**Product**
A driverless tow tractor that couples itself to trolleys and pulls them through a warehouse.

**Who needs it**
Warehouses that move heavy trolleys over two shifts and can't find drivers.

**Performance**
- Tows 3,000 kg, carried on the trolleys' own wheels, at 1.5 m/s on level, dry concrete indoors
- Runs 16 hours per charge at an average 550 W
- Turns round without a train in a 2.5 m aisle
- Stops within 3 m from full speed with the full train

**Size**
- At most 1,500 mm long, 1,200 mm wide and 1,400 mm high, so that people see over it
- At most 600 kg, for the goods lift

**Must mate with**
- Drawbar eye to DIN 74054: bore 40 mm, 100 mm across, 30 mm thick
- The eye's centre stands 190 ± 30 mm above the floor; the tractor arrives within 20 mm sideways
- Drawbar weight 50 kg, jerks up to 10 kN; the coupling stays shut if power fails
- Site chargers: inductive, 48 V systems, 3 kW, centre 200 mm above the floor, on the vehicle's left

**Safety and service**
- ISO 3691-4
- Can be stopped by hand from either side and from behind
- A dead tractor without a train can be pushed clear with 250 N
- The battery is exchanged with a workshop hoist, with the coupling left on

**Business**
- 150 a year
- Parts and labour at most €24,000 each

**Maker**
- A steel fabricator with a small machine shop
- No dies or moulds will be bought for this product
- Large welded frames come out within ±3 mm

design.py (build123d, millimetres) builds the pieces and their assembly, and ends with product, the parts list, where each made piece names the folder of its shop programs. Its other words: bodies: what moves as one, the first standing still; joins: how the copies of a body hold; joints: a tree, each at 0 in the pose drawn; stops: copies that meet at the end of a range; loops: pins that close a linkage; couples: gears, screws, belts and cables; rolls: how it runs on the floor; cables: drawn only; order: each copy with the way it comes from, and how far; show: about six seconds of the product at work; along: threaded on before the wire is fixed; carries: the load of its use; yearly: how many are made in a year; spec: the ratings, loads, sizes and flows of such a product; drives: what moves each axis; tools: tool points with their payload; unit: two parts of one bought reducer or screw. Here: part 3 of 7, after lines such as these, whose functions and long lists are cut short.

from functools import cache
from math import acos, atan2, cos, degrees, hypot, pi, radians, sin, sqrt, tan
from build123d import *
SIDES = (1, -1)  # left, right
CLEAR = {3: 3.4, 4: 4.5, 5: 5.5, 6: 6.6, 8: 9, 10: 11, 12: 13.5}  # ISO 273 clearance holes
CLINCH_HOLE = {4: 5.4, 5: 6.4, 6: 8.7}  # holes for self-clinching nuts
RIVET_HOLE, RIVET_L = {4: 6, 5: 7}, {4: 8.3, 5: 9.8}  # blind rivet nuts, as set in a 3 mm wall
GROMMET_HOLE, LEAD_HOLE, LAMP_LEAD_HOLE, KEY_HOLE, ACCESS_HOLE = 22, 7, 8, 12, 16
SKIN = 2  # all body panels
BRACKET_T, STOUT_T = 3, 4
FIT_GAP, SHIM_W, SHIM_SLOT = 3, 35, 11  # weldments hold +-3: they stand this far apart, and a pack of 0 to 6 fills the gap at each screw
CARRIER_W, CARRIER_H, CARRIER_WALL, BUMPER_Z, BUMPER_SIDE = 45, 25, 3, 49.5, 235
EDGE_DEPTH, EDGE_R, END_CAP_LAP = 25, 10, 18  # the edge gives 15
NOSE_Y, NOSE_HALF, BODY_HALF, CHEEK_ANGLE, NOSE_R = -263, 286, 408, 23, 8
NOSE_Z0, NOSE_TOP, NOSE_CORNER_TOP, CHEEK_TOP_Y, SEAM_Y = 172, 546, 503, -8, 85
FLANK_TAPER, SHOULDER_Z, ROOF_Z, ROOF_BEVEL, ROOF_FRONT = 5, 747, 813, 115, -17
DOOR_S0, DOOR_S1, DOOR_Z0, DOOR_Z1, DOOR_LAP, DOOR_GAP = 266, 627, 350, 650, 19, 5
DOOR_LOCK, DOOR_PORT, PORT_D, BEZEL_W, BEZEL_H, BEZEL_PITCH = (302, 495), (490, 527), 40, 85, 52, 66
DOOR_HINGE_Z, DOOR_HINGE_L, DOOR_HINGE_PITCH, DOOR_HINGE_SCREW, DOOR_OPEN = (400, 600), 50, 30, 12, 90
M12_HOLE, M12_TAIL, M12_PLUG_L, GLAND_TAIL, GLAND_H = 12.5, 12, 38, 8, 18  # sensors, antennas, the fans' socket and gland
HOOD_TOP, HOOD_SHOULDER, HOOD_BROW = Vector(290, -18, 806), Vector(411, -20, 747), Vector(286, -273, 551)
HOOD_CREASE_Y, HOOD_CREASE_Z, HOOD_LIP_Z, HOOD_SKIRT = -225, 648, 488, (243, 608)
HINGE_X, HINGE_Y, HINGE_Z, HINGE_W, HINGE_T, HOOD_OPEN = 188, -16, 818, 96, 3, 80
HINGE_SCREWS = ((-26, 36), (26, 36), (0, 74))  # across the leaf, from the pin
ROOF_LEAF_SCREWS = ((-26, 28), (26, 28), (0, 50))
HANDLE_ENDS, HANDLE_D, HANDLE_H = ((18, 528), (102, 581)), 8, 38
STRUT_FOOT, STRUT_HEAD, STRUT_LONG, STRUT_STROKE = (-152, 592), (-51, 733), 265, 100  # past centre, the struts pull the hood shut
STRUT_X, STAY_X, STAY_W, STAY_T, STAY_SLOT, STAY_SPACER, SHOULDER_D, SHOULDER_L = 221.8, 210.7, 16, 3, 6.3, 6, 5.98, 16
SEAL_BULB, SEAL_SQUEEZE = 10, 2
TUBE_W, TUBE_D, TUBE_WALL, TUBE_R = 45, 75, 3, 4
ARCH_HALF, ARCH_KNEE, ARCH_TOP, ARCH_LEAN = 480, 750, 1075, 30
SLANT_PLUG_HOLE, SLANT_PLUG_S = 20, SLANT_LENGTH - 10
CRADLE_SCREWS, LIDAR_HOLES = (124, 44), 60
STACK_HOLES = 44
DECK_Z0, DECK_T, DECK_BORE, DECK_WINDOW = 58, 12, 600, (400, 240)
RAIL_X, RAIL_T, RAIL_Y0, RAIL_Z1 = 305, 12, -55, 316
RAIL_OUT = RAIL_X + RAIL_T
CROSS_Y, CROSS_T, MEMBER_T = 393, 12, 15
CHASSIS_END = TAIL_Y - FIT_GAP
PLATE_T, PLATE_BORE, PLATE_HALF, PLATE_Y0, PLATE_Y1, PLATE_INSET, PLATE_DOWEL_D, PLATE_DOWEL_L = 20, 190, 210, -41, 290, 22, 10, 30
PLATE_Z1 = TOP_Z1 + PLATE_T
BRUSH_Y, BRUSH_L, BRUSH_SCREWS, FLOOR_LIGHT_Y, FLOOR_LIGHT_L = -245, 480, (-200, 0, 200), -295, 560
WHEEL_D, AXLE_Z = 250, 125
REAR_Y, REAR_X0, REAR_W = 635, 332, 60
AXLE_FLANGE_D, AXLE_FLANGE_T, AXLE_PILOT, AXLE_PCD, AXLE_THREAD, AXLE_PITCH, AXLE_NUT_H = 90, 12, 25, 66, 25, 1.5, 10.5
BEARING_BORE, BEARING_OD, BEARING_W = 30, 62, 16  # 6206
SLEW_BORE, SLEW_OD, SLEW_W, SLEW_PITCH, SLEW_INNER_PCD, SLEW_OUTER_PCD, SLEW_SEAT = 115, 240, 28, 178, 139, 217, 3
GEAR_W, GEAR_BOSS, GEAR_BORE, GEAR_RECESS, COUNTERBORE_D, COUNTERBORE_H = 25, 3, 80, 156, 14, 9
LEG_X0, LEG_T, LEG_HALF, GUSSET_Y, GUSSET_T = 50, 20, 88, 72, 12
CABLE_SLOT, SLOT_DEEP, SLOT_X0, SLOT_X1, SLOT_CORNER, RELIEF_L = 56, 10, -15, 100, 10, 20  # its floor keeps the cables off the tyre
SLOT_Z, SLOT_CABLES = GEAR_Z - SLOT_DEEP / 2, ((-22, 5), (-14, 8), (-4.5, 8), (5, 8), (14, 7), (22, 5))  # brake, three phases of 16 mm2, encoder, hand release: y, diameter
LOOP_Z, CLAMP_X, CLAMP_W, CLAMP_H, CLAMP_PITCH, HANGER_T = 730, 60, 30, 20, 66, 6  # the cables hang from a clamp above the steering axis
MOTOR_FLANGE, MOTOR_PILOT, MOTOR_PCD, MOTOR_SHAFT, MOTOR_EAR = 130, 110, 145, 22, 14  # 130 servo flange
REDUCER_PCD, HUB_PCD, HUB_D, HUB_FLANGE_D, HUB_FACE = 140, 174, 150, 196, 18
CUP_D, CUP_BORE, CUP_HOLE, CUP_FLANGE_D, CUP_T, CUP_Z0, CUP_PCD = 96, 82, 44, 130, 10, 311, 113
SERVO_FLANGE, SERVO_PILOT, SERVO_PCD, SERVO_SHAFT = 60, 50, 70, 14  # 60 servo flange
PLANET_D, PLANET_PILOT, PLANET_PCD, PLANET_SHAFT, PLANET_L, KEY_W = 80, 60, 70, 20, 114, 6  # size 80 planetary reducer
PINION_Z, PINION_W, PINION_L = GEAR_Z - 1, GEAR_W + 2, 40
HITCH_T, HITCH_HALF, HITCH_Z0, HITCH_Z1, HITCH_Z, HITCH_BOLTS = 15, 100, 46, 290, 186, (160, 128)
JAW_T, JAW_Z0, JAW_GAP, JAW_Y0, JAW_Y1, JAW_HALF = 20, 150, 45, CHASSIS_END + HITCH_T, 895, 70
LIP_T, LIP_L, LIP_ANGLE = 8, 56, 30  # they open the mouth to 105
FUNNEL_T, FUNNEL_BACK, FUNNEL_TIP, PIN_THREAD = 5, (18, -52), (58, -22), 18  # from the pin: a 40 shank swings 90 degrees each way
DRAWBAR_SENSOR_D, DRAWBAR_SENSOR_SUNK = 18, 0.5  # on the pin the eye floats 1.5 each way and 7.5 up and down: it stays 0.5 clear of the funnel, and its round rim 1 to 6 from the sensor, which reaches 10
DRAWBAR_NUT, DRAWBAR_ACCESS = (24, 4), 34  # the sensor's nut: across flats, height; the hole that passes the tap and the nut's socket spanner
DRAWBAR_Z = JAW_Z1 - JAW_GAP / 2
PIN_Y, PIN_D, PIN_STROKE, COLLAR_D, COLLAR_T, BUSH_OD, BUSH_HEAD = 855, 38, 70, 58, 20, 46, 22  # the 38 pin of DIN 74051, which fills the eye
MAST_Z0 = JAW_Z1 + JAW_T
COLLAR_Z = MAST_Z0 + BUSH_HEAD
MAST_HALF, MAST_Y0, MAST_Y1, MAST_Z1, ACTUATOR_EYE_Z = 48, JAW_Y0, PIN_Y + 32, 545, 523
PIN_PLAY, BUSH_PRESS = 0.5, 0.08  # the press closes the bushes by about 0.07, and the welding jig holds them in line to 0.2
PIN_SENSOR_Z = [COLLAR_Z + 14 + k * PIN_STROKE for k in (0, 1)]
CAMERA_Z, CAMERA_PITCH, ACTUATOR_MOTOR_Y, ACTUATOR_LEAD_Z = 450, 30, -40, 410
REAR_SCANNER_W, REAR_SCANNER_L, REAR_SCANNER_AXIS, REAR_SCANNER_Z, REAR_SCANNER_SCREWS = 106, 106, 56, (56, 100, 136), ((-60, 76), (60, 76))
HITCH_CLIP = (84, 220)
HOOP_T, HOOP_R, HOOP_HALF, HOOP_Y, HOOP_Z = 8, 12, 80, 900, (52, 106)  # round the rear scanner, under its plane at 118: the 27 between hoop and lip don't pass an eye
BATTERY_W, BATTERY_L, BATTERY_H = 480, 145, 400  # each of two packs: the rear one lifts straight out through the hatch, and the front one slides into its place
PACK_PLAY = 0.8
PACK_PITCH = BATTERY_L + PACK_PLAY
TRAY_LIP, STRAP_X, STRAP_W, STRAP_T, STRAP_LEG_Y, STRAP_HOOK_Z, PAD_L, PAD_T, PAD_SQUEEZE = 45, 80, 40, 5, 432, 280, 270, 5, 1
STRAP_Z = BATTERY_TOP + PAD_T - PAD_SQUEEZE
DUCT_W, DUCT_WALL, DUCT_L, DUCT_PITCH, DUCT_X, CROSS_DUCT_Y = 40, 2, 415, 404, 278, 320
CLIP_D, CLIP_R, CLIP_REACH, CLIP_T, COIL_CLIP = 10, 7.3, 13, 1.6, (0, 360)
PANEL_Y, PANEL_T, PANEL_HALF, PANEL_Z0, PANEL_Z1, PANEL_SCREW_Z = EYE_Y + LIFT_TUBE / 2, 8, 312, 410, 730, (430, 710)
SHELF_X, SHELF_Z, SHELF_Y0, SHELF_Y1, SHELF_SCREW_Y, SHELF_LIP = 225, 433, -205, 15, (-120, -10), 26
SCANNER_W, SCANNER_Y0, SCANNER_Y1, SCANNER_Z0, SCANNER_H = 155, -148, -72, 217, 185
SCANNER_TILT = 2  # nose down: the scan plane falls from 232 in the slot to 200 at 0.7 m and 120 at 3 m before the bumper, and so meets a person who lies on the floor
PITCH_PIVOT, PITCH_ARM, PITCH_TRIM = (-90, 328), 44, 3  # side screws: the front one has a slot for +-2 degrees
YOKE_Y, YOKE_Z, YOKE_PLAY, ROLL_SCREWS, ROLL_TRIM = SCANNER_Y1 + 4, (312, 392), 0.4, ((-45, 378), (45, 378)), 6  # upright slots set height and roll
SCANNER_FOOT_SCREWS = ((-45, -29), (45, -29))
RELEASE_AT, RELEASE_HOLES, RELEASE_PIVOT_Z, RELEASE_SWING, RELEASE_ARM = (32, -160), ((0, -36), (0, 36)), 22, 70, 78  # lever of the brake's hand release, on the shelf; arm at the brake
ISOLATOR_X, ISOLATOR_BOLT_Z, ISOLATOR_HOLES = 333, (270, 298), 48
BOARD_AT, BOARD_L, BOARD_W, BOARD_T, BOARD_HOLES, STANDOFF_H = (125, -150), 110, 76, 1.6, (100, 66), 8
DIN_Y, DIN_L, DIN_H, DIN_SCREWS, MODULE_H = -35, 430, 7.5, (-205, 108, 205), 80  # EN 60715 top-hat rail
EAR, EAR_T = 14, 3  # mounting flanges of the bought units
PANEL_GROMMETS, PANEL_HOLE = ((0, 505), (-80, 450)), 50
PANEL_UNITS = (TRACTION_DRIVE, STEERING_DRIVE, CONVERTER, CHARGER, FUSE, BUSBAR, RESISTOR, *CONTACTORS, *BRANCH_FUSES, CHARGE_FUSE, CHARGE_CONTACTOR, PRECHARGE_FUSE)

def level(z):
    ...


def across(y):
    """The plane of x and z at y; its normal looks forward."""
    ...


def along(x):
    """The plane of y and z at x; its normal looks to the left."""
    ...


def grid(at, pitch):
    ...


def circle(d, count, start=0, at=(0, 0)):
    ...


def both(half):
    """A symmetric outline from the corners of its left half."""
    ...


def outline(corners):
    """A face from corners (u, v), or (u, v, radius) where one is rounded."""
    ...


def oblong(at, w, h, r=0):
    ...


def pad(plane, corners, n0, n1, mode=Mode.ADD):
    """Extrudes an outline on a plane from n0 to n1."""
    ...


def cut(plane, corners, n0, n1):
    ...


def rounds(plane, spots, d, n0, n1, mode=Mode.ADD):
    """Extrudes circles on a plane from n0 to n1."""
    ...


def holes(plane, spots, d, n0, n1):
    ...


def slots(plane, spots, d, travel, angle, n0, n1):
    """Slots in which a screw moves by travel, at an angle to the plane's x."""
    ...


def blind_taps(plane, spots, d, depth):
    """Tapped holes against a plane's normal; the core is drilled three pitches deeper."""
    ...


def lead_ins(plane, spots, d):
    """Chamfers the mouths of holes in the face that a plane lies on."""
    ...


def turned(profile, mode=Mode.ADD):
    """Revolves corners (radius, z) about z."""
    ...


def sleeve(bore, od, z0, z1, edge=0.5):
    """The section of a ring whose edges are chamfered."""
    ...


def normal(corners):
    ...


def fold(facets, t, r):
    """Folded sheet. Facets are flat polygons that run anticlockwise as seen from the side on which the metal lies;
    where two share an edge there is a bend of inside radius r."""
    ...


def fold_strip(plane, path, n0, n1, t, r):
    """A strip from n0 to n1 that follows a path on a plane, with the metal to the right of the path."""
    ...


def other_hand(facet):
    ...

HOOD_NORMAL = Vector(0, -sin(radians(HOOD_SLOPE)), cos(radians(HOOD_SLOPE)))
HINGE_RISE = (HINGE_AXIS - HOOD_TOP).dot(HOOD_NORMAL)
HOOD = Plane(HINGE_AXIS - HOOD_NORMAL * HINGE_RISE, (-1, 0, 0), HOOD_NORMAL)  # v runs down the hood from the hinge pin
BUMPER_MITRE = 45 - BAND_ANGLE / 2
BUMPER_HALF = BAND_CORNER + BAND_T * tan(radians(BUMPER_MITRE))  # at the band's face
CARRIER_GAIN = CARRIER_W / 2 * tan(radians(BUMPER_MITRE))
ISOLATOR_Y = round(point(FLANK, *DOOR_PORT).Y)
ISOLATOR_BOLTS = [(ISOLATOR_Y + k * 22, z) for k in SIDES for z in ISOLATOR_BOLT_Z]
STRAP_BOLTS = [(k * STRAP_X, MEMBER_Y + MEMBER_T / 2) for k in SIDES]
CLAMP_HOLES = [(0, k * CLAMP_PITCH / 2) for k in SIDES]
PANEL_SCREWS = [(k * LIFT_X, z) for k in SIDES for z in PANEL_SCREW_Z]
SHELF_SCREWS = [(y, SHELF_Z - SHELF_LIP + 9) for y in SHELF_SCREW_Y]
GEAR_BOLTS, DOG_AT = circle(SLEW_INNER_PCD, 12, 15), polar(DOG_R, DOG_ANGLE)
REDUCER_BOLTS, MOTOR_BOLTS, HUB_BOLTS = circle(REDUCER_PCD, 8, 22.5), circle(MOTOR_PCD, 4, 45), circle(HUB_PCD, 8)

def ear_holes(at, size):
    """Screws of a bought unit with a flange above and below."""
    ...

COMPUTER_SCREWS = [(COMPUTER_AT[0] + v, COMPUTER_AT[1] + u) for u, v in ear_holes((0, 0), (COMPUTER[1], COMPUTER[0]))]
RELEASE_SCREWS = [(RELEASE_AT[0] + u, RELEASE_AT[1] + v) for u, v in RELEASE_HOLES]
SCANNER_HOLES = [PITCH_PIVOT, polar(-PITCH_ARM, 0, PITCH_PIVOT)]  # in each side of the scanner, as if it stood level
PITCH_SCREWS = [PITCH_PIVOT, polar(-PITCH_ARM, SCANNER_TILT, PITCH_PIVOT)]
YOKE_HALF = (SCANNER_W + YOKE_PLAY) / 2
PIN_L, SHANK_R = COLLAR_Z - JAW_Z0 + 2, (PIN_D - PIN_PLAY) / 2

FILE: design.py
PIN_PROFILE = [(COLLAR_D / 2 - 1, COLLAR_T), (COLLAR_D / 2, COLLAR_T - 1), (COLLAR_D / 2, 1), (COLLAR_D / 2 - 1, 0), (SHANK_R + 0.8, 0), (SHANK_R, -0.8), (SHANK_R, 8 - PIN_L), (PIN_D / 2 - 5, -PIN_L)]


def bush_profile(head_d, head):
    """A flanged bush that is pressed into its jaw; the head stands on z = 0."""
    bore, seat_r = PIN_D / 2, (BUSH_OD + BUSH_PRESS) / 2
    return [(bore + 1, -JAW_T), (seat_r - 0.5, -JAW_T), (seat_r, 1.5 - JAW_T), (seat_r, 0), (head_d / 2, 0), (head_d / 2, head - 0.5), (head_d / 2 - 0.5, head), (bore + 1, head), (bore, head - 1), (bore, 1 - JAW_T)]


UPPER_BUSH, LOWER_BUSH = bush_profile(BUSH_OD + 8, BUSH_HEAD), bush_profile(BUSH_OD + 6, 3)


def make_hitch_plate():
    """Lies flat: its x looks to the vehicle's right, and its y is the height."""
    with BuildPart() as plate:
        pad(Plane.XY, both([(HITCH_HALF, HITCH_Z0, 5), (HITCH_HALF, HITCH_Z1, 8)]), 0, HITCH_T)
        holes(Plane.XY, grid((0, HITCH_Z), HITCH_BOLTS), CLEAR[12], 0, HITCH_T)
        holes(Plane.XY, [(0, DRAWBAR_Z)], DRAWBAR_ACCESS, 0, HITCH_T)  # the drawbar sensor goes in here
        holes(Plane.XY, [*REAR_SCANNER_SCREWS, HITCH_CLIP], 5, 0, HITCH_T)
    return plate.part


def jaw_blank():
    """Its origin is the pin's axis."""
    with BuildPart() as blank:
        pad(Plane.XY, both([(JAW_HALF, JAW_Y0 - PIN_Y), (JAW_HALF, JAW_Y1 - PIN_Y)]), 0, JAW_T)
        holes(Plane.XY, [(0, 0)], BUSH_OD, 0, JAW_T)
    return blank.part


def make_upper_jaw():
    with BuildPart() as jaw:
        add(jaw_blank())
        lead_ins(level(JAW_T), [(0, 0)], BUSH_OD)
    return jaw.part


def make_lower_jaw():
    """Its bush is pressed in from below."""
    with BuildPart() as jaw:
        add(jaw_blank())
        lead_ins(Plane.YX, [(0, 0)], BUSH_OD)
    return jaw.part


def make_jaw_lip():
    """It leads an eye that arrives high or low between the jaws; the weld fills the vee at its root, and is dressed flush."""
    with BuildPart() as lip:
        pad(Plane.XY, both([(JAW_HALF, 0), (JAW_HALF, LIP_L, 15)]), 0, LIP_T)
    return lip.part


def make_scanner_hoop():
    """A drawbar that hangs too low for the lips meets this, not the rear scanner."""
    with BuildPart() as hoop:
        fold_strip(Plane.XY, [(HOOP_HALF, JAW_Y0), (HOOP_HALF, HOOP_Y), (-HOOP_HALF, HOOP_Y), (-HOOP_HALF, JAW_Y0)], *HOOP_Z, HOOP_T, HOOP_R)
        holes(across(HOOP_Y), REAR_SCANNER_SCREWS, KEY_HOLE, -HOOP_T, 0)  # the key reaches the scanner's screws
    return hoop.part


def make_hitch_funnel():
    with BuildPart() as funnel:
        fold_strip(Plane.XY, [(k * x, y) for k, (x, y) in ((-1, FUNNEL_TIP), (-1, FUNNEL_BACK), (1, FUNNEL_BACK), (1, FUNNEL_TIP))], 0, JAW_GAP, FUNNEL_T, 6)
        holes(across(FUNNEL_BACK[1]), [(0, JAW_GAP / 2)], DRAWBAR_SENSOR_D, 0, FUNNEL_T)  # M18 x 1: the eye is seen by this sensor at any height
    return funnel.part


def make_hitch_mast():
    y0, y1 = MAST_Y0 - PIN_Y, MAST_Y1 - PIN_Y
    with BuildPart() as mast:
        fold_strip(Plane.XY, [(MAST_HALF, y0), (MAST_HALF, y1), (-MAST_HALF, y1), (-MAST_HALF, y0)], MAST_Z0, MAST_Z1, BRACKET_T, BRACKET_T)
        holes(along(0), [(0, ACTUATOR_EYE_Z)], 8.2, -2 * MAST_HALF, 2 * MAST_HALF)
        holes(along(0), [(0, z) for z in PIN_SENSOR_Z], M12_HOLE, -2 * MAST_HALF, 0)
        holes(along(0), [(ACTUATOR_MOTOR_Y, ACTUATOR_LEAD_Z)], GROMMET_HOLE, -2 * MAST_HALF, 0)
        holes(across(y1), [(k * CAMERA_PITCH / 2, CAMERA_Z) for k in SIDES], CLEAR[4], -BRACKET_T, 0)
    return mast.part


def make_mast_cap():
    half, top = MAST_HALF + BRACKET_T, MAST_Z1 - ACTUATOR_EYE_Z + SKIN
    with BuildPart() as cap:
        fold_strip(Plane.XZ, [(half, -14), (half, top), (-half, top), (-half, -14)], PIN_Y - MAST_Y1 - BRACKET_T, PIN_Y - MAST_Y0, SKIN, SKIN)
        holes(along(0), [(0, 0)], CLEAR[8], -2 * half, 2 * half)
        holes(level(top), [(0, ACTUATOR_MOTOR_Y)], KEY_HOLE, 0, SKIN)  # a hexagon key winds the pin up without power
    return cap.part


def make_hitch_pin():
    with BuildPart() as pin:
        turned([(0, COLLAR_T), *PIN_PROFILE, (0, -PIN_L)])
        blind_taps(level(COLLAR_T), [(0, 0)], 10, PIN_THREAD)
    return pin.part


def make_upper_bush():
    with BuildPart() as bush:
        turned(UPPER_BUSH)
    return bush.part


def make_lower_bush():
    with BuildPart() as bush:
        turned(LOWER_BUSH)
    return bush.part


# ---------------------------------------------------------------- carriers of the electrics

def make_battery_tray():
    """Its four lips locate the packs, whose chamfered feet lead them in."""
    x, y, relief, t = BATTERY_W / 2 + PACK_PLAY, PACK_PITCH + PACK_PLAY / 2, 9, BRACKET_T
    floor = both([(x - relief, -y, t), (x - relief, relief - y, t), (x, relief - y, t), (x, y - relief, t), (x - relief, y - relief, t), (x - relief, y, t)])[::-1]
    lips = [[b, a, (*a[:2], TRAY_LIP), (*b[:2], TRAY_LIP)] for a, b in ((floor[k - 1], floor[k]) for k in range(0, len(floor), 3))]
    with BuildPart() as tray:
        fold([floor, *lips], t, t)
    return tray.part

def make_battery_strap():
    """It hooks into the cross wall and lies over both packs; its one screw is reached through the hatch."""
    path = [(CHASSIS_END, STRAP_Z), (STRAP_LEG_Y, STRAP_Z), (STRAP_LEG_Y, STRAP_HOOK_Z), (CROSS_Y - 2, STRAP_HOOK_Z)]
    with BuildPart() as strap:
        fold_strip(Plane.YZ, path, -STRAP_W / 2, STRAP_W / 2, STRAP_T, STRAP_T)
        holes(level(STRAP_Z), [(0, STRAP_BOLTS[0][1])], CLEAR[6], 0, STRAP_T)
    return strap.part


def make_power_panel():
    """Lies flat: its x and y are the vehicle's x and z. It spreads the drives' heat."""
    with BuildPart() as panel:
        pad(Plane.XY, oblong((0, (PANEL_Z0 + PANEL_Z1) / 2), 2 * PANEL_HALF, PANEL_Z1 - PANEL_Z0, 6), 0, PANEL_T)
        holes(Plane.XY, PANEL_SCREWS, CLEAR[5], 0, PANEL_T)
        holes(Plane.XY, PANEL_GROMMETS, PANEL_HOLE, 0, PANEL_T)
        holes(Plane.XY, [p for at, size, face in PANEL_UNITS for p in ear_holes(at, size)], 5, 0, PANEL_T)
    return panel.part


def make_control_shelf():
    t = STOUT_T
    half, z = SHELF_X - FIT_GAP - t, SHELF_Z - t
    with BuildPart() as shelf:
        fold_strip(Plane.XZ, [(half, SHELF_Z - SHELF_LIP), (half, z), (-half, z), (-half, SHELF_Z - SHELF_LIP)], -SHELF_Y1, -SHELF_Y0, t, t)
        holes(along(0), SHELF_SCREWS, 4, -SHELF_X, SHELF_X)
        holes(level(z), COMPUTER_SCREWS + [(x, DIN_Y) for x in DIN_SCREWS] + RELEASE_SCREWS, 4, 0, t)
        holes(level(z), grid(BOARD_AT, BOARD_HOLES), 3, 0, t)
    return shelf.part


def make_scanner_bracket():
    t, leg = STOUT_T, YOKE_Y + 2 * STOUT_T
    with BuildPart() as bracket:
        fold_strip(Plane.YZ, [(leg, YOKE_Z[1]), (leg, PLATE_Z1 + t), (PLATE_Y0 + 23, PLATE_Z1 + t)], -64, 64, t, t)
        holes(level(PLATE_Z1), SCANNER_FOOT_SCREWS, CLEAR[8], 0, t)
        slots(across(leg), ROLL_SCREWS, CLEAR[5], ROLL_TRIM, 90, 0, t)
    return bracket.part


def make_scanner_yoke():
    """It rolls on the bracket, and the scanner pitches between its arms."""
    t, (z0, z1), tip = STOUT_T, YOKE_Z, PITCH_PIVOT[0] - PITCH_ARM - 12
    arm_top = 2 * PITCH_PIVOT[1] - z0
    arm = [(YOKE_HALF, y, z) for y, z in ((YOKE_Y, z0), (YOKE_Y, z1), (YOKE_Y - 20, z1), (YOKE_Y - 30, arm_top), (tip, arm_top), (tip, z0))]
    with BuildPart() as yoke:
        fold([both([arm[1], arm[0]]), arm, other_hand(arm)], t, t)
        holes(across(YOKE_Y), ROLL_SCREWS, 5, -t, 0)
        holes(along(0), PITCH_SCREWS[:1], CLEAR[5], -SCANNER_W, SCANNER_W)
        slots(along(0), PITCH_SCREWS[1:], CLEAR[5], PITCH_TRIM, 90 + SCANNER_TILT, -SCANNER_W, SCANNER_W)
    return yoke.part


def make_isolator_bracket():
    path = [(RAIL_OUT, ISOLATOR_BOLT_Z[0] - 12), (RAIL_OUT, RAIL_Z1 + 20), (ISOLATOR_X, DOOR_PORT[1] - 80), (ISOLATOR_X, DOOR_PORT[1] + 40)]
    with BuildPart() as bracket:
        fold_strip(across(ISOLATOR_Y), path, -40, 40, STOUT_T, STOUT_T)
        holes(along(RAIL_OUT), ISOLATOR_BOLTS, CLEAR[6], 0, STOUT_T)
        holes(along(ISOLATOR_X), grid((ISOLATOR_Y, DOOR_PORT[1]), (ISOLATOR_HOLES, ISOLATOR_HOLES)), CLEAR[5], 0, STOUT_T)
        holes(along(ISOLATOR_X), [(ISOLATOR_Y, DOOR_PORT[1])], 38, 0, STOUT_T)
    return bracket.part


def make_light_board():
    with BuildPart() as board:
        pad(Plane.XY, oblong((0, 0), BOARD_L, BOARD_W), 0, BOARD_T)
        holes(Plane.XY, grid((0, 0), BOARD_HOLES), 3.2, 0, BOARD_T)
    return board.part


# ---------------------------------------------------------------- bought: fasteners

HEADS = {"ISO4762": {3: (5.5, 3), 4: (7, 4), 5: (8.5, 5), 6: (10, 6), 8: (13, 8), 10: (16, 10), 12: (18, 12)}, "ISO7380": {3: (5.7, 1.65), 4: (7.6, 2.2), 5: (9.5, 2.75), 6: (10.5, 3.3)}}


def hexagon(af):
    return circle(af / cos(pi / 6), 6)


@cache
def make_screw(name):
    standard, size = name.split()
    d, length = map(int, size[1:].split("x"))
    across_head, high = HEADS[standard][d]
    r = across_head / 2
    head = [(r, high * 0.9), (r - high * 0.1, high)] if standard == "ISO4762" else [(r, high * 0.15), (r * 0.9, high * 0.4), (r * 0.7, high * 0.75), (r * 0.42, high)]
    with BuildPart() as screw:
        turned([(0, -length), (d / 2 - 0.5, -length), (d / 2, 0.5 - length), (d / 2, 0), (r, 0), *head, (0, high)])
        cut(Plane.XY, hexagon(d * (0.75 if standard == "ISO4762" else 0.6)), high * 0.45, high)
    return screw.part


@cache
def make_ring(bore, od, high):
    """Washers, sleeves and dowels."""
    with BuildPart() as ring:
        turned(sleeve(bore, od, 0, high, 0.2 if bore else 0.8))
    return ring.part


@cache
def make_nut(d, af, high):
    with BuildPart() as nut:
        pad(Plane.XY, hexagon(af), 0, high)
        holes(Plane.XY, [(0, 0)], d, 0, high)
    return nut.part


def make_lock_nut(d, af, flats, high):  # ISO 10511
    r = af * 0.47
    with BuildPart() as nut:
        add(make_nut(d, af, flats))
        turned([(d / 2, flats), (r, flats), (r, high - 0.6), (r - 0.6, high), (d / 2, high)])
    return nut.part


def make_rivet_nut(d):  # as set; its countersunk head and folded collar are left off
    with BuildPart() as nut:
        rounds(Plane.XY, [(0, 0)], RIVET_HOLE[d], -RIVET_L[d], 0)
        holes(Plane.XY, [(0, 0)], d, -RIVET_L[d], 0)
    return nut.part


@cache
def make_clinch_nut(d):
    body, high = {4: (7.9, 2), 5: (8.7, 2), 6: (11, 4)}[d]
    with BuildPart() as nut:
        rounds(Plane.XY, [(0, 0)], body, 0, high)
        rounds(Plane.XY, [(0, 0)], CLINCH_HOLE[d], -0.9, 0)
        holes(Plane.XY, [(0, 0)], d, -1, high)
    return nut.part


def make_shim_pack():
    """Its slot opens toward y."""
    with BuildPart() as pack:
        pad(Plane.XY, oblong((0, 0), SHIM_W, SHIM_W, 3), 0, FIT_GAP)
        slots(Plane.XY, [(0, SHIM_W / 2)], SHIM_SLOT, SHIM_W, 90, 0, FIT_GAP)
    return pack.part


def make_standoff():
    with BuildPart() as post:
        pad(Plane.XY, hexagon(5.5), 0, STANDOFF_H)
        rounds(Plane.XY, [(0, 0)], 3, -5, 0)
        holes(Plane.XY, [(0, 0)], 3, 2, STANDOFF_H)
    return post.part


def make_shoulder_screw():
    with BuildPart() as screw:
        turned([(0, -9.5), (2.5, -9.5), (2.5, 0), (SHOULDER_D / 2, 0), (SHOULDER_D / 2, SHOULDER_L), (5, SHOULDER_L), (5, SHOULDER_L + 4.5), (0, SHOULDER_L + 4.5)])
        cut(level(SHOULDER_L), hexagon(3), 2, 5)
    return screw.part


def make_locating_pin():
    with BuildPart() as pin:
        turned([(0, -6), (2, -6), (2, 0), (3, 0), (3, 7), (0.8, 16), (0, 16)])
    return pin.part


def make_hole_plug():
    """Its six fingers snap in toward -z."""
    r = SLANT_PLUG_HOLE / 2 - 0.05
    with BuildPart() as plug:
        turned([(0, 0), (r - 1.2, 0), (r - 1.2, -9), (r - 0.5, -9), (r + 0.45, -TUBE_WALL - 0.6), (r, -TUBE_WALL), (r, 0), (r + 2, 0), (r + 2, 1.5, 1), (0, 1.5)])
        with Locations((0, 0, -9)), PolarLocations(r, 6):
            Box(5, 2, 16, mode=Mode.SUBTRACT)
    return plug.part


def make_p_clip():
    """Its screw is the origin, and its cables run along y."""
    with BuildPart() as clip:
        rounds(Plane.XZ, [(CLIP_REACH, CLIP_R)], 2 * CLIP_R, -6, 6)
        pad(Plane.XY, [(-6, -6, 4), (CLIP_REACH, -6), (CLIP_REACH, 6), (-6, 6, 4)], 0, CLIP_T)
        holes(Plane.XZ, [(CLIP_REACH, CLIP_R)], CLIP_D, -6, 6)
        holes(Plane.XY, [(0, 0)], CLEAR[5], 0, CLIP_T)
    return clip.part


def make_wiring_duct():
    """It lies along x, open upward."""
    with BuildPart() as duct:
        pad(along(0), both([(DUCT_W / 2, 0), (DUCT_W / 2, DUCT_W), (DUCT_W / 2 - DUCT_WALL, DUCT_W), (DUCT_W / 2 - DUCT_WALL, DUCT_WALL)]), -DUCT_L / 2, DUCT_L / 2)
        with BuildSketch(Plane.XZ):  # slots between the fingers
            with Locations((0, DUCT_W)), GridLocations(25, 0, 16, 1):
                Rectangle(6, 1.5 * DUCT_W)
        extrude(amount=DUCT_W, both=True, mode=Mode.SUBTRACT)
        holes(Plane.XY, [(k * DUCT_PITCH / 2, 0) for k in SIDES], CLEAR[5], 0, DUCT_WALL)
    return duct.part


def make_eye_bolt():  # sizes of DIN 580 M10
    with BuildPart() as bolt:
        turned([(0, -17), (5, -17), (5, 0), (12.5, 0), (12.5, 4), (8, 8), (0, 8)])
        with Locations((0, 0, 23)):
            Torus(17.5, 4.8, rotation=(90, 0, 0))
    return bolt.part


@cache
def make_grommet(hole, sheet):
    """Its barb is pushed through toward -z."""
    with BuildPart() as grommet:
        a, b = hole / 2 - 2.5, hole / 2
        turned([(a, -3), (b - 1, -3), (b + 0.7, -1), (b + 0.7, 0), (b, 0), (b, sheet), (b + 2, sheet), (b + 2, sheet + 2, 1.2), (a, sheet + 2)])
    return grommet.part


# ---------------------------------------------------------------- bought: wheels and drives

def make_rear_wheel_centre():
    seat_r, rim = BEARING_OD / 2 - 0.015, WHEEL_D / 2 - 15
    half = [(seat_r - 3, BEARING_W), (seat_r, BEARING_W), (seat_r, 0), (43, 0), (45, 23), (rim - 9, 23), (rim - 7, 0), (rim, 0)]
    with BuildPart() as centre:
        turned([*half, *[(r, REAR_W - z) for r, z in reversed(half)]])
        holes(Plane.XY, circle(146, 6), 30, 0, REAR_W)
    return centre.part


@cache
def make_tread(bore, width):
    with BuildPart() as tread:
        turned([(bore / 2, 0), (WHEEL_D / 2, 0, 6), (WHEEL_D / 2, width, 6), (bore / 2, width)])
    return tread.part


def make_bearing_inner():
    with BuildPart() as ring:
        turned(sleeve(BEARING_BORE, 40, 0, BEARING_W))
    return ring.part


def make_bearing_outer():
    with BuildPart() as ring:
        turned([(20.1, 0.6), (26, 0.6), (26, 0), (BEARING_OD / 2 - 1, 0), (BEARING_OD / 2, 1), (BEARING_OD / 2, BEARING_W - 1), (BEARING_OD / 2 - 1, BEARING_W), (26, BEARING_W), (26, BEARING_W - 0.6), (20.1, BEARING_W - 0.6)])
    return ring.part


def make_axle_nut():  # GUK 25 x 1.5
    with BuildPart() as nut:
        turned(sleeve(AXLE_THREAD, 40, 0, AXLE_NUT_H))
        with PolarLocations(20, 4):
            Box(5, 5, 3 * AXLE_NUT_H, mode=Mode.SUBTRACT)
    return nut.part


def make_slewing_outer():
    p, c = SLEW_PITCH / 2 + 0.25, SLEW_W / 2
    with BuildPart() as ring:
        turned([(p, 0), (SLEW_OD / 2 - 1, 0), (SLEW_OD / 2, 1), (SLEW_OD / 2, SLEW_W - 1), (SLEW_OD / 2 - 1, SLEW_W), (p, SLEW_W), (p, c + 8), (p + 8, c), (p, c - 8)])
        holes(Plane.XY, circle(SLEW_OUTER_PCD, 12, 15), CLEAR[8], 0, SLEW_W)
        holes(Plane.XY, circle(SLEW_OUTER_PCD, 12, 15), COUNTERBORE_D, 0, COUNTERBORE_H)
    return ring.part


def make_slewing_inner():
    p, c = SLEW_PITCH / 2 - 0.25, SLEW_W / 2
    with BuildPart() as ring:
        turned([(SLEW_BORE / 2 + 1, 0), (p, 0), (p, c - 8), (p + 0.3, c - 8), (p + 8.3, c), (p + 0.3, c + 8), (p, c + 8), (p, SLEW_W), (SLEW_BORE / 2, SLEW_W), (SLEW_BORE / 2, 1)])
        holes(Plane.XY, GEAR_BOLTS, 8, 0, SLEW_W)
    return ring.part


def keyed(d, z0, z1, mode=Mode.ADD):
    """A parallel key on a shaft of diameter d, or its keyway."""
    pad(Plane.XY, oblong((d / 2, 0), 5 if mode == Mode.ADD else 5.6, KEY_W if d > 17 else 5), z0, z1, mode)


def make_wheel_reducer_case():
    """Along z, which is the vehicle's x; z = 0 is the middle of the tyre."""
    with BuildPart() as case:
        turned([(18.1, -20), (60, -20), (60, 34), (80, 34), (80, LEG_X0), (MOTOR_PILOT / 2, LEG_X0), (MOTOR_PILOT / 2, LEG_X0 + 7), (MOTOR_PILOT / 2 - 1, LEG_X0 + 8), (18.1, LEG_X0 + 8)])
        holes(Plane.XY, REDUCER_BOLTS, 8, 34, LEG_X0)
        turned([(59, -8), (66, -8), (66, 12), (59, 12)])  # the hub's taper roller bearings
        turned([(18, 0), (24.1, 0), (24.1, 12), (18, 12)], Mode.SUBTRACT)
    return case.part


def make_wheel_reducer_hub():
    with BuildPart() as hub:
        turned([(0, -38), (HUB_D / 2 - 1, -38), (HUB_D / 2, -37), (HUB_D / 2, HUB_FACE), (HUB_FLANGE_D / 2, HUB_FACE), (HUB_FLANGE_D / 2, 32), (60.1, 32), (60.1, 12.1), (66.1, 12.1), (66.1, -8.1), (60.1, -8.1), (60.1, -23), (0, -23)])
        holes(Plane.XY, HUB_BOLTS, 8, HUB_FACE, 32)
    return hub.part


def make_wheel_reducer_sun():
    with BuildPart() as sun:
        turned([(0, -22), (18, -22), (18, 0.1), (24, 0.1), (24, 11.9), (18, 11.9), (18, 56), (MOTOR_SHAFT / 2, 56), (MOTOR_SHAFT / 2, 14), (0, 14)])
        keyed(MOTOR_SHAFT, 14, 56, Mode.SUBTRACT)
    return sun.part


def servo_case(flange, pilot, pcd, screw, shaft, ear, length):
    """Stator housing of a servo motor: its face is z = 0, and the shaft points to -z."""
    with BuildPart() as case:
        pad(Plane.XY, oblong((0, 0), flange, flange, flange / 16), 0, length)
        for u, v in circle(pcd, 4, 45):  # the corners are cut back for the screws
            cut(Plane.XY, oblong((u * 1.15, v * 1.15), abs(u) * 0.3 + 2 * screw + 1, abs(u) * 0.3 + 2 * screw + 1, 2), ear, length)
        holes(Plane.XY, circle(pcd, 4, 45), CLEAR[screw], 0, ear)
        rounds(Plane.XY, [(0, 0)], pilot, -3, 0)
        holes(Plane.XY, [(0, 0)], shaft + 0.2, -3, length)
        holes(Plane.XY, [(0, 0)], flange * 0.55 + 1, ear + 5.9, length - 11.9)
    return case.part


def servo_rotor(flange, shaft, ear, length, out):
    with BuildPart() as rotor:
        rounds(Plane.XY, [(0, 0)], shaft, -out, length - 1)
        rounds(Plane.XY, [(0, 0)], flange * 0.55, ear + 6, length - 12)
        keyed(shaft, 3 - out, -out * 0.3)
    return rotor.part


MOTOR_L, BRAKE_L, ENCODER_L, SERVO_L, SERVO_EAR = 145, 45, 26, 112, 8


def make_traction_motor():
    with BuildPart() as motor:
        add(servo_case(MOTOR_FLANGE, MOTOR_PILOT, MOTOR_PCD, 8, MOTOR_SHAFT, MOTOR_EAR, MOTOR_L))
        pad(Plane.XY, oblong((0, MOTOR_FLANGE / 2 + 10), 56, 24, 4), 30, 80)  # socket box
    return motor.part


def make_traction_rotor():
    return servo_rotor(MOTOR_FLANGE, MOTOR_SHAFT, MOTOR_EAR, MOTOR_L, 55)


def make_traction_brake():
    with BuildPart() as brake:
        turned(sleeve(0, 118, MOTOR_L, MOTOR_L + BRAKE_L, 3))
        for z in (MOTOR_L + 4, MOTOR_L + BRAKE_L - 12):  # stop of the Bowden cable's sheath, and arm of the hand release, whose 8 mm of travel aren't drawn
            pad(level(z), oblong((RELEASE_ARM - 8, 0), 34, 16, 4), 0, 6)
        rounds(level(MOTOR_L + 10), [(RELEASE_ARM, 0)], 2, 0, BRAKE_L - 22)
    return brake.part


def make_release_base():
    """It stands on the shelf; the Bowden cable leaves toward y."""
    with BuildPart() as base:
        pad(Plane.XY, oblong((0, 0), 30, 86, 5), 0, EAR_T)
        pad(along(0), both([(26, 0), (26, RELEASE_PIVOT_Z + 10, 8)]), -12, 12)
        cut(along(0), oblong((-8, RELEASE_PIVOT_Z), 40, 28), -4.2, 4.2)
        rounds(along(0), [(0, RELEASE_PIVOT_Z)], 6, -12, 12)
        holes(Plane.XY, RELEASE_HOLES, CLEAR[4], 0, EAR_T)
    return base.part


def make_release_lever():
    with BuildPart() as lever:
        pad(along(0), both([(8, RELEASE_PIVOT_Z - 8, 7), (6, RELEASE_PIVOT_Z + 45)]), -4, 4)
        pad(along(0), oblong((0, RELEASE_PIVOT_Z + 55), 16, 34, 7), -10, 10)  # grip
        holes(along(0), [(0, RELEASE_PIVOT_Z)], 6.1, -4, 4)
    return lever.part


def make_traction_encoder():
    with BuildPart() as encoder:
        turned(sleeve(0, 76, MOTOR_L + BRAKE_L, MOTOR_L + BRAKE_L + ENCODER_L, 3))
    return encoder.part


def make_strain_relief():
    """The gear squeezes it onto the motor's cables in the fork's slot; its x and y are the vehicle's y and z."""
    with BuildPart() as block:
        pad(Plane.XY, oblong((0, 0.2), CABLE_SLOT + 0.4, SLOT_DEEP + 0.4), 0, RELIEF_L)
        for y, d in SLOT_CABLES:
            holes(Plane.XY, [(y, 0)], d, 0, RELIEF_L)
    return block.part


def make_cable_clamp():
    """Both halves, closed on the motor's cables, which run along x."""
    with BuildPart() as clamp:
        pad(Plane.XY, oblong((0, 0), CLAMP_W, CLAMP_PITCH + 16, 4), -CLAMP_H / 2, CLAMP_H / 2)
        for y, d in SLOT_CABLES:
            holes(along(0), [(y, 0)], d, -CLAMP_W, CLAMP_W)
        holes(Plane.XY, CLAMP_HOLES, CLEAR[6], 0, CLAMP_H / 2)
        holes(Plane.XY, CLAMP_HOLES, 6, -CLAMP_H / 2, 0)
    return clamp.part


def make_steering_motor():
    with BuildPart() as motor:
        add(servo_case(SERVO_FLANGE, SERVO_PILOT, SERVO_PCD, 5, SERVO_SHAFT, SERVO_EAR, SERVO_L))
        pad(Plane.XY, oblong((0, SERVO_FLANGE / 2 + 6), 24, 16, 3), SERVO_L - 30, SERVO_L - 4)  # socket
    return motor.part


def make_steering_rotor():
    return servo_rotor(SERVO_FLANGE, SERVO_SHAFT, SERVO_EAR, SERVO_L, 30)


def make_steering_encoder():
    with BuildPart() as encoder:
        turned(sleeve(0, 54, SERVO_L, SERVO_L + ENCODER_L, 2))
    return encoder.part


PLANET_SHOULDER = PINION_Z + PINION_L - CUP_Z0 - CUP_T
PLANET_END = PLANET_SHOULDER - 36


def make_steering_reducer_case():
    """Its output face is z = 0."""
    with BuildPart() as case:
        turned([(12.6, -3), (PLANET_PILOT / 2, -3), (PLANET_PILOT / 2, 0), (PLANET_D / 2, 0), (PLANET_D / 2, PLANET_L), (SERVO_PILOT / 2 + 0.02, PLANET_L), (SERVO_PILOT / 2 + 0.02, PLANET_L - 4), (12.6, PLANET_L - 4)])
        for z in (14, 64):
            holes(level(z), [(0, 0)], 48.2, -0.1, 12.1)
        holes(Plane.XY, circle(PLANET_PCD, 4, 45), 6, 0, 13)
        holes(Plane.XY, circle(SERVO_PCD, 4, 45), 5, PLANET_L - 12, PLANET_L)
    return case.part


def make_steering_reducer_shaft():
    with BuildPart() as shaft:
        turned([(0, PLANET_END), (PLANET_SHAFT / 2 - 0.5, PLANET_END), (PLANET_SHAFT / 2, PLANET_END + 0.5), (PLANET_SHAFT / 2, PLANET_SHOULDER), (12.5, PLANET_SHOULDER), (12.5, 14), (24, 14), (24, 26), (12.5, 26), (12.5, 56), (8.1, 56), (8.1, 36), (0, 36)])
        keyed(PLANET_SHAFT, PLANET_END + 3, PLANET_SHOULDER - 4)
        holes(Plane.XY, [(0, 0)], 6, PLANET_END, PLANET_END + 16)
    return shaft.part


def make_steering_reducer_sun():
    with BuildPart() as sun:
        turned([(0, 36.2), (8, 36.2), (8, 56.2), (12.5, 56.2), (12.5, 64), (24, 64), (24, 76), (12.5, 76), (12.5, PLANET_L - 5), (SERVO_SHAFT / 2, PLANET_L - 5), (SERVO_SHAFT / 2, PLANET_L - 31), (0, PLANET_L - 31)])
        keyed(SERVO_SHAFT, PLANET_L - 31, PLANET_L, Mode.SUBTRACT)
    return sun.part


ROD_Z0 = COLLAR_Z + COLLAR_T - ACTUATOR_EYE_Z
ROD_L = 130


def make_actuator_case():
    """It hangs from its eye at the origin."""
    with BuildPart() as case:
        pad(along(0), oblong((0, -2), 24, 28, 8), -10, 10)
        pad(Plane.XY, oblong((0, -21), 42, 82, 19), -44, -14)
        rounds(Plane.XY, [(0, 0)], 36, ROD_Z0 + PIN_STROKE + 8, -44)
        rounds(Plane.XY, [(0, ACTUATOR_MOTOR_Y)], 38, -130, -44)
        holes(along(0), [(0, 0)], 8.1, -10, 10)
        cut(Plane((0, ACTUATOR_MOTOR_Y, -14)), hexagon(6), -8, 0)  # socket of the hand release
        holes(Plane.XY, [(0, 0)], 20.1, ROD_Z0, ROD_Z0 + ROD_L + PIN_STROKE)
    return case.part


def make_actuator_rod():
    with BuildPart() as rod:
        rounds(Plane.XY, [(0, 0)], 20, ROD_Z0, ROD_Z0 + ROD_L)
        rounds(Plane.XY, [(0, 0)], 10, ROD_Z0 - 14, ROD_Z0)
    return rod.part


SENSOR_L, SHORT_SENSOR_L = 45, 22


def make_proximity_switch(d=12, length=SENSOR_L):
    """A barrel with a thread of pitch 1; it senses at z = 0."""
    with BuildPart() as switch:
        turned(sleeve(0, d, 0, length))
    return switch.part


# ---------------------------------------------------------------- bought: fittings

def leaf(length, start):
    return [(-HINGE_W / 2, start), (HINGE_W / 2, start), (HINGE_W / 2, length * 0.45, 25), (20, length, 20), (-20, length, 20), (-HINGE_W / 2, length * 0.45, 25)]


def make_roof_leaf():
    """The origin of both leaves is the middle of the pin."""
    face = level(ROOF_Z + SKIN - HINGE_Z)
    with BuildPart() as part:
        pad(face, leaf(66, 7), 0, HINGE_T)
        pad(face, oblong((0, 4), HINGE_W / 2 - 0.4, 8), 0, HINGE_T)
        rounds(along(0), [(0, 0)], 12, 0.2 - HINGE_W / 4, HINGE_W / 4 - 0.2)
        holes(along(0), [(0, 0)], 6.1, -HINGE_W, HINGE_W)
        holes(face, ROOF_LEAF_SCREWS, CLEAR[5], 0, HINGE_T)
    return part.part


def make_hood_leaf():
    face = Plane(HOOD_NORMAL * (SKIN - HINGE_RISE), HOOD.x_dir, HOOD_NORMAL)
    with BuildPart() as part:
        pad(face, leaf(108, 7), 0, HINGE_T)
        for k in SIDES:
            pad(face, oblong((k * HINGE_W * 3 / 8, 4), HINGE_W / 4, 8), 0, HINGE_T)
            rounds(along(k * HINGE_W * 3 / 8), [(0, 0)], 12, -HINGE_W / 8, HINGE_W / 8)
        rounds(along(0), [(0, 0)], 6, -HINGE_W / 2, HINGE_W / 2)
        holes(face, HINGE_SCREWS, CLEAR[5], 0, HINGE_T)
    return part.part


DOOR_HINGE_HOLES = [(-DOOR_HINGE_SCREW, k * DOOR_HINGE_PITCH / 2) for k in SIDES]


def make_door_hinge_base():
    r, half = DOOR_GAP / 2, DOOR_HINGE_L / 2
    with BuildPart() as part:
        pad(Plane.XY, oblong((-12.5, 0), 19, DOOR_HINGE_L), -r, 2 - r)
        pad(Plane.XY, oblong((1, 0), 11, half - 0.4), -r, 2 - r)
        pad(Plane.XY, oblong((r + SKIN + 1, 0), 2, half - 0.4), -r, 8)  # the door stops on this lip
        rounds(Plane.XZ, [(0, 0)], 2 * r - 0.2, 0.2 - half / 2, half / 2 - 0.2)
        holes(Plane.XZ, [(0, 0)], 2.6, -half, half)
        rounds(Plane.XY, DOOR_HINGE_HOLES, 8, -r, r - 0.5)
        holes(Plane.XY, DOOR_HINGE_HOLES, 4, -r, r)
    return part.part


def make_door_hinge_leaf():
    r, half = DOOR_GAP / 2, DOOR_HINGE_L / 2
    with BuildPart() as part:
        pad(Plane.XY, oblong((-12.5, 0), 19, DOOR_HINGE_L), r - 2, r)
        for k in SIDES:
            pad(Plane.XY, oblong((-2, k * half * 3 / 4), 4, half / 2), r - 2, r)
            rounds(across(k * half * 3 / 4), [(0, 0)], 2 * r - 0.2, -half / 4, half / 4)
        rounds(Plane.XZ, [(0, 0)], 2.5, -half, half)
        holes(Plane.XY, DOOR_HINGE_HOLES, 9.5, -r, r)
    return part.part


LOCK_L = 2 * SKIN + DOOR_GAP


def make_lock_barrel():
    with BuildPart() as barrel:
        turned([(6.55, -LOCK_L), (9.5, -LOCK_L), (9.5, 0), (11.5, 0), (11.5, 2), (10, 4), (6.55, 4)])
        for k in SIDES:
            cut(Plane.XY, oblong((0, k * 10), 20, 4), -LOCK_L, 0)
    return barrel.part


def make_lock_plug():
    with BuildPart() as plug:
        rounds(Plane.XY, [(0, 0)], 13, -LOCK_L - 5, 4)
        pad(Plane.XY, oblong((-8.5, 0), 33, 16, 6), -LOCK_L - 2.05, -LOCK_L - 0.05)  # cam
        for k in SIDES:  # its bent ears draw the door onto the gasket
            pad(Plane.YZ, [(k * y, z - LOCK_L - 0.05) for y, z in ((2, 0), (8, 0), (16, -3), (16, -5), (8, -2), (2, -2))], -25, -13)
        cut(Plane.XY, oblong((0, 0), 2, 7.5), -4, 4)
    return plug.part


HANDLE_L = hypot(HANDLE_ENDS[1][0] - HANDLE_ENDS[0][0], HANDLE_ENDS[1][1] - HANDLE_ENDS[0][1])


def make_handle():
    with BuildPart() as handle:
        with BuildLine(Plane.XZ) as path:
            FilletPolyline((0, 0), (0, HANDLE_H - HANDLE_D / 2), (HANDLE_L, HANDLE_H - HANDLE_D / 2), (HANDLE_L, 0), radius=12)
        with BuildSketch():
            Circle(HANDLE_D / 2)
        sweep(path=path.line)
        rounds(Plane.XY, [(0, 0), (HANDLE_L, 0)], 12, 0, 3)
        holes(Plane.XY, [(0, 0), (HANDLE_L, 0)], 5, 0, 10)
    return handle.part


STRUT_BODY, STRUT_NECK = 130, 16


def strut_eye():
    rounds(Plane.XY, [(0, 0)], 12, -3, 3)
    pad(Plane.XY, oblong((STRUT_NECK / 2, 0), STRUT_NECK, 9), -3, 3)
    holes(Plane.XY, [(0, 0)], 6.1, -3, 3)


def make_strut_tube():
    with BuildPart() as tube:
        strut_eye()
        rounds(along(STRUT_NECK), [(0, 0)], 15, 0, STRUT_BODY)
        holes(along(STRUT_NECK), [(0, 0)], 6.1, 6, STRUT_BODY)
    return tube.part


def make_strut_rod():
    with BuildPart() as rod:
        strut_eye()
        rounds(along(STRUT_NECK), [(0, 0)], 6, 0, STRUT_LONG - STRUT_STROKE - 2 * STRUT_NECK - 6)
    return rod.part


SEAL_HALF = NOSE_HALF - 50


def make_hood_seal():
    """It straddles the nose's rim, which ends at the origin; its bulb bears under the hood."""
    facet = normal([Vector(1, HOOD_BROW.Y, HOOD_BROW.Z), Vector(0, HOOD_CREASE_Y, HOOD_CREASE_Z), Vector(0, HOOD_BROW.Y, HOOD_BROW.Z)])
    high = (facet.dot(HOOD_BROW - Vector(HOOD_BROW.X, NOSE_Y - SKIN / 2, NOSE_TOP)) - SEAL_BULB / 2 + SEAL_SQUEEZE) / facet.Z
    with BuildPart() as seal:
        pad(along(0), oblong((0, (high - 12) / 2), 6, high + 12, 1), -SEAL_HALF, SEAL_HALF)
        rounds(along(0), [(0, high)], SEAL_BULB, -SEAL_HALF, SEAL_HALF)
        cut(along(0), oblong((0, -7), SKIN - 0.3, 14), -SEAL_HALF, SEAL_HALF)
    return seal.part


def safety_edge(length, corners):
    """Rubber switching profile along z, with its foot on x = 0; it bends half way round each of its corners."""
    with BuildPart() as edge:
        section = [(0, -CARRIER_H / 2), (EDGE_DEPTH, -CARRIER_H / 2, EDGE_R), (EDGE_DEPTH, CARRIER_H / 2, EDGE_R), (0, CARRIER_H / 2)]
        pad(Plane.XY, section, 0, length)
        for z, way in ((0, 1), (length, -1))[:corners]:
            with BuildSketch(level(z)) as end:
                add(outline(section))
            revolve(end.sketch, Axis((0, 0, z), (0, way, 0)), BUMPER_MITRE)
    return edge.part

def make_front_edge():
    return safety_edge(2 * (BUMPER_HALF + 2 * CARRIER_GAIN), 2)


def make_side_edge():
    return safety_edge(BUMPER_SIDE + 2 * CARRIER_GAIN, 1)


def make_tube_plug():
    """It closes the side bumper's tube, and laps over tube and edge."""
    nose = CARRIER_W / 2 + EDGE_DEPTH
    section = lambda wall: [(x, k * (CARRIER_H / 2 + wall), *r) for x, k, *r in ((-CARRIER_W / 2, -1), (nose + wall, -1, EDGE_R + wall), (nose + wall, 1, EDGE_R + wall), (-CARRIER_W / 2, 1))]
    with BuildPart() as plug:
        pad(Plane.XY, section(1.2), -END_CAP_LAP, 4)
        cut(Plane.XY, section(0.1), -END_CAP_LAP, 0)
        pad(Plane.XY, oblong((0, 0), CARRIER_W - 2 * CARRIER_WALL, CARRIER_H - 2 * CARRIER_WALL, TUBE_R - CARRIER_WALL), -12, 0)
    return plug.part


def make_brush_holder():
    with BuildPart() as holder:
        pad(along(0), [(-8, 0), (22, 0), (22, -18), (19, -18), (19, -6), (13, -6), (13, -18), (10, -18), (10, -3), (-8, -3)], -BRUSH_L / 2, BRUSH_L / 2)
        for k in SIDES:  # the channel's ends are crimped shut
            pad(along(k * (BRUSH_L / 2 - 1.5)), oblong((16, -12), 6, 12), -1.5, 1.5)
        holes(Plane.XY, [(x, 0) for x in BRUSH_SCREWS], CLEAR[5], -3, 0)
    return holder.part


def make_brush_bristles():
    with BuildPart() as bristles:
        pad(along(0), [(13, -18), (13, -6), (19, -6), (19, -18), (21, 3 - DECK_Z0), (11, 3 - DECK_Z0)], 3 - BRUSH_L / 2, BRUSH_L / 2 - 3)
    return bristles.part


# ---------------------------------------------------------------- bought: sensors, lamps and controls

@cache
def make_block(w, h, deep, r=2):
    """Lamp modules and like plain housings, standing on z = 0."""
    with BuildPart() as block:
        pad(Plane.XY, oblong((0, 0), w, h, r), 0, deep)
    return block.part


LIDAR_W, LIDAR_LEVELS = 92, (12, 30, 45, 88, 97)


def make_lidar_base():
    with BuildPart() as base:
        pad(Plane.XY, oblong((0, 0), LIDAR_W, LIDAR_W, 22), 0, LIDAR_LEVELS[0])
        holes(Plane.XY, grid((0, 0), (LIDAR_HOLES, LIDAR_HOLES)), 5, 0, 10)
    return base.part


def make_lidar_body():
    with BuildPart() as body:
        pad(Plane.XY, oblong((0, 0), LIDAR_W, LIDAR_W, 22), *LIDAR_LEVELS[:2])
        chamfer(body.edges().group_by(Axis.Z)[-1], 3)
        rounds(level(LIDAR_LEVELS[1]), circle(95, 4, 45), 6, 0, 2)  # screw heads
        holes(across(-LIDAR_W / 2), [(12, 21), (20, 21)], 4, -1, 0)  # status lamps
        turned([(0, LIDAR_LEVELS[1]), (42, LIDAR_LEVELS[1]), (38, LIDAR_LEVELS[2]), (0, LIDAR_LEVELS[2])])
    return body.part


def make_lidar_window():
    with BuildPart() as window:
        turned([(0, LIDAR_LEVELS[2]), (37, LIDAR_LEVELS[2]), (34, LIDAR_LEVELS[3]), (0, LIDAR_LEVELS[3])])
    return window.part


def make_lidar_cap():
    with BuildPart() as cap:
        turned([(0, LIDAR_LEVELS[3]), (38, LIDAR_LEVELS[3], 2), (38, LIDAR_LEVELS[4], 6), (0, LIDAR_LEVELS[4])])
    return cap.part


STACK_D, STACK_FOOT, STACK_NECK, TIER_H, TIER_RING, BUZZER_H = 50, 25, 49, 26, 9, 41
BAYONET_D, BAYONET_H, BAYONET_LUG = 38, 6, 2.5
TIER_Z = [ARCH_TOP - TUBE_W - STACK_NECK - k * (TIER_H + TIER_RING) for k in range(3)]


def bayonet(z, mode=Mode.ADD):
    """The spigot with two lugs by which a module hangs in the one above, or its socket."""
    rounds(level(z), [(0, 0)], BAYONET_D, 0, BAYONET_H, mode)
    pad(level(z), oblong((0, 0), BAYONET_D + 2 * BAYONET_LUG, 12), BAYONET_H / 2, BAYONET_H, mode)


def make_stack_base():
    """It hangs from z = 0."""
    with BuildPart() as base:
        pad(Plane.XY, oblong((0, 0), 58, 58, 7), -STACK_FOOT, 0)
        rounds(Plane.XY, [(0, 0)], STACK_D + 1, -STACK_NECK, -STACK_FOOT)
        holes(Plane.XY, grid((0, 0), (STACK_HOLES, STACK_HOLES)), CLEAR[4], -STACK_FOOT, 0)
        bayonet(-STACK_NECK, Mode.SUBTRACT)
    return base.part


@cache
def make_stack_module(d, high):
    with BuildPart() as module:
        turned(sleeve(0, d, -high, 0))
        bayonet(0)
        bayonet(-high, Mode.SUBTRACT)
    return module.part


def make_buzzer():
    r = STACK_D / 2
    with BuildPart() as buzzer:
        turned([(0, 0), (r + 0.5, 0), (r + 0.5, -12), (r - 2, -15), (r - 2, -22), (r - 0.5, -24), (r - 0.5, -BUZZER_H, 4), (0, -BUZZER_H)])
        bayonet(0)
        holes(level(-BUZZER_H), circle(22, 6), 4, 0, 3)
    return buzzer.part


OPTICS_H, OPTICS_LIP = 44, -172


def make_scanner_housing():
    with BuildPart() as housing:
        pad(level(SCANNER_Z0), oblong((0, (SCANNER_Y0 + SCANNER_Y1) / 2), SCANNER_W, SCANNER_Y1 - SCANNER_Y0), 0, SCANNER_H)
        chamfer(housing.edges().group_by(Axis.Z)[-1], 6)
        pad(level(SCANNER_Z0), oblong((0, (SCANNER_Y0 + OPTICS_LIP) / 2), SCANNER_W, SCANNER_Y0 - OPTICS_LIP), 0, OPTICS_H + 2)
        cut(level(SCANNER_Z0 + OPTICS_H + 2), oblong((0, OPTICS_LIP + 10), 48, 8, 3), -1.5, 0)  # status display
        for k in SIDES:
            holes(along(k * (SCANNER_W / 2 - 5)), SCANNER_HOLES, 5, -5, 5)
    return housing.part


def make_scanner_optics():
    half = SCANNER_W / 2 - 1
    with BuildPart() as optics:
        pad(level(SCANNER_Z0), both([(half, OPTICS_LIP), (half, -200), (half - 22, -216)]), 12, OPTICS_H)
        with BuildSketch(level(SCANNER_Z0)):  # the window
            with Locations((0, OPTICS_LIP)):
                Circle(64)
                Rectangle(SCANNER_W, 70, align=(Align.CENTER, Align.MAX), mode=Mode.INTERSECT)
        extrude(amount=OPTICS_H - 6)
        with BuildSketch(level(SCANNER_Z0 + OPTICS_H - 6)):  # grooves in the front of the window's rim
            with Locations((0, OPTICS_LIP)), PolarLocations(64, 9, -126, 72, endpoint=True):
                Rectangle(3, 2)
        extrude(amount=-10, mode=Mode.SUBTRACT)
    return optics.part


def make_rear_scanner_housing():
    """Its bracket lies on the hitch plate, which is y = 0."""
    z0, z1, top = REAR_SCANNER_Z
    x, z = REAR_SCANNER_SCREWS[1]
    with BuildPart() as housing:
        pad(level(z0), both([(REAR_SCANNER_W / 2, 0), (REAR_SCANNER_W / 2, REAR_SCANNER_L, 45)]), 0, z1 - z0)
        pad(across(0), oblong((0, z), 2 * x + EAR, 24, 4), -EAR_T, 0)
        holes(across(0), REAR_SCANNER_SCREWS, CLEAR[5], -EAR_T, 0)
    return housing.part


def make_rear_scanner_optics():
    z0, z1, top = REAR_SCANNER_Z
    with BuildPart() as optics:
        turned([(0, z1), (36, z1), (43, top - 5), (43, top, 2), (0, top)])
    return optics.part
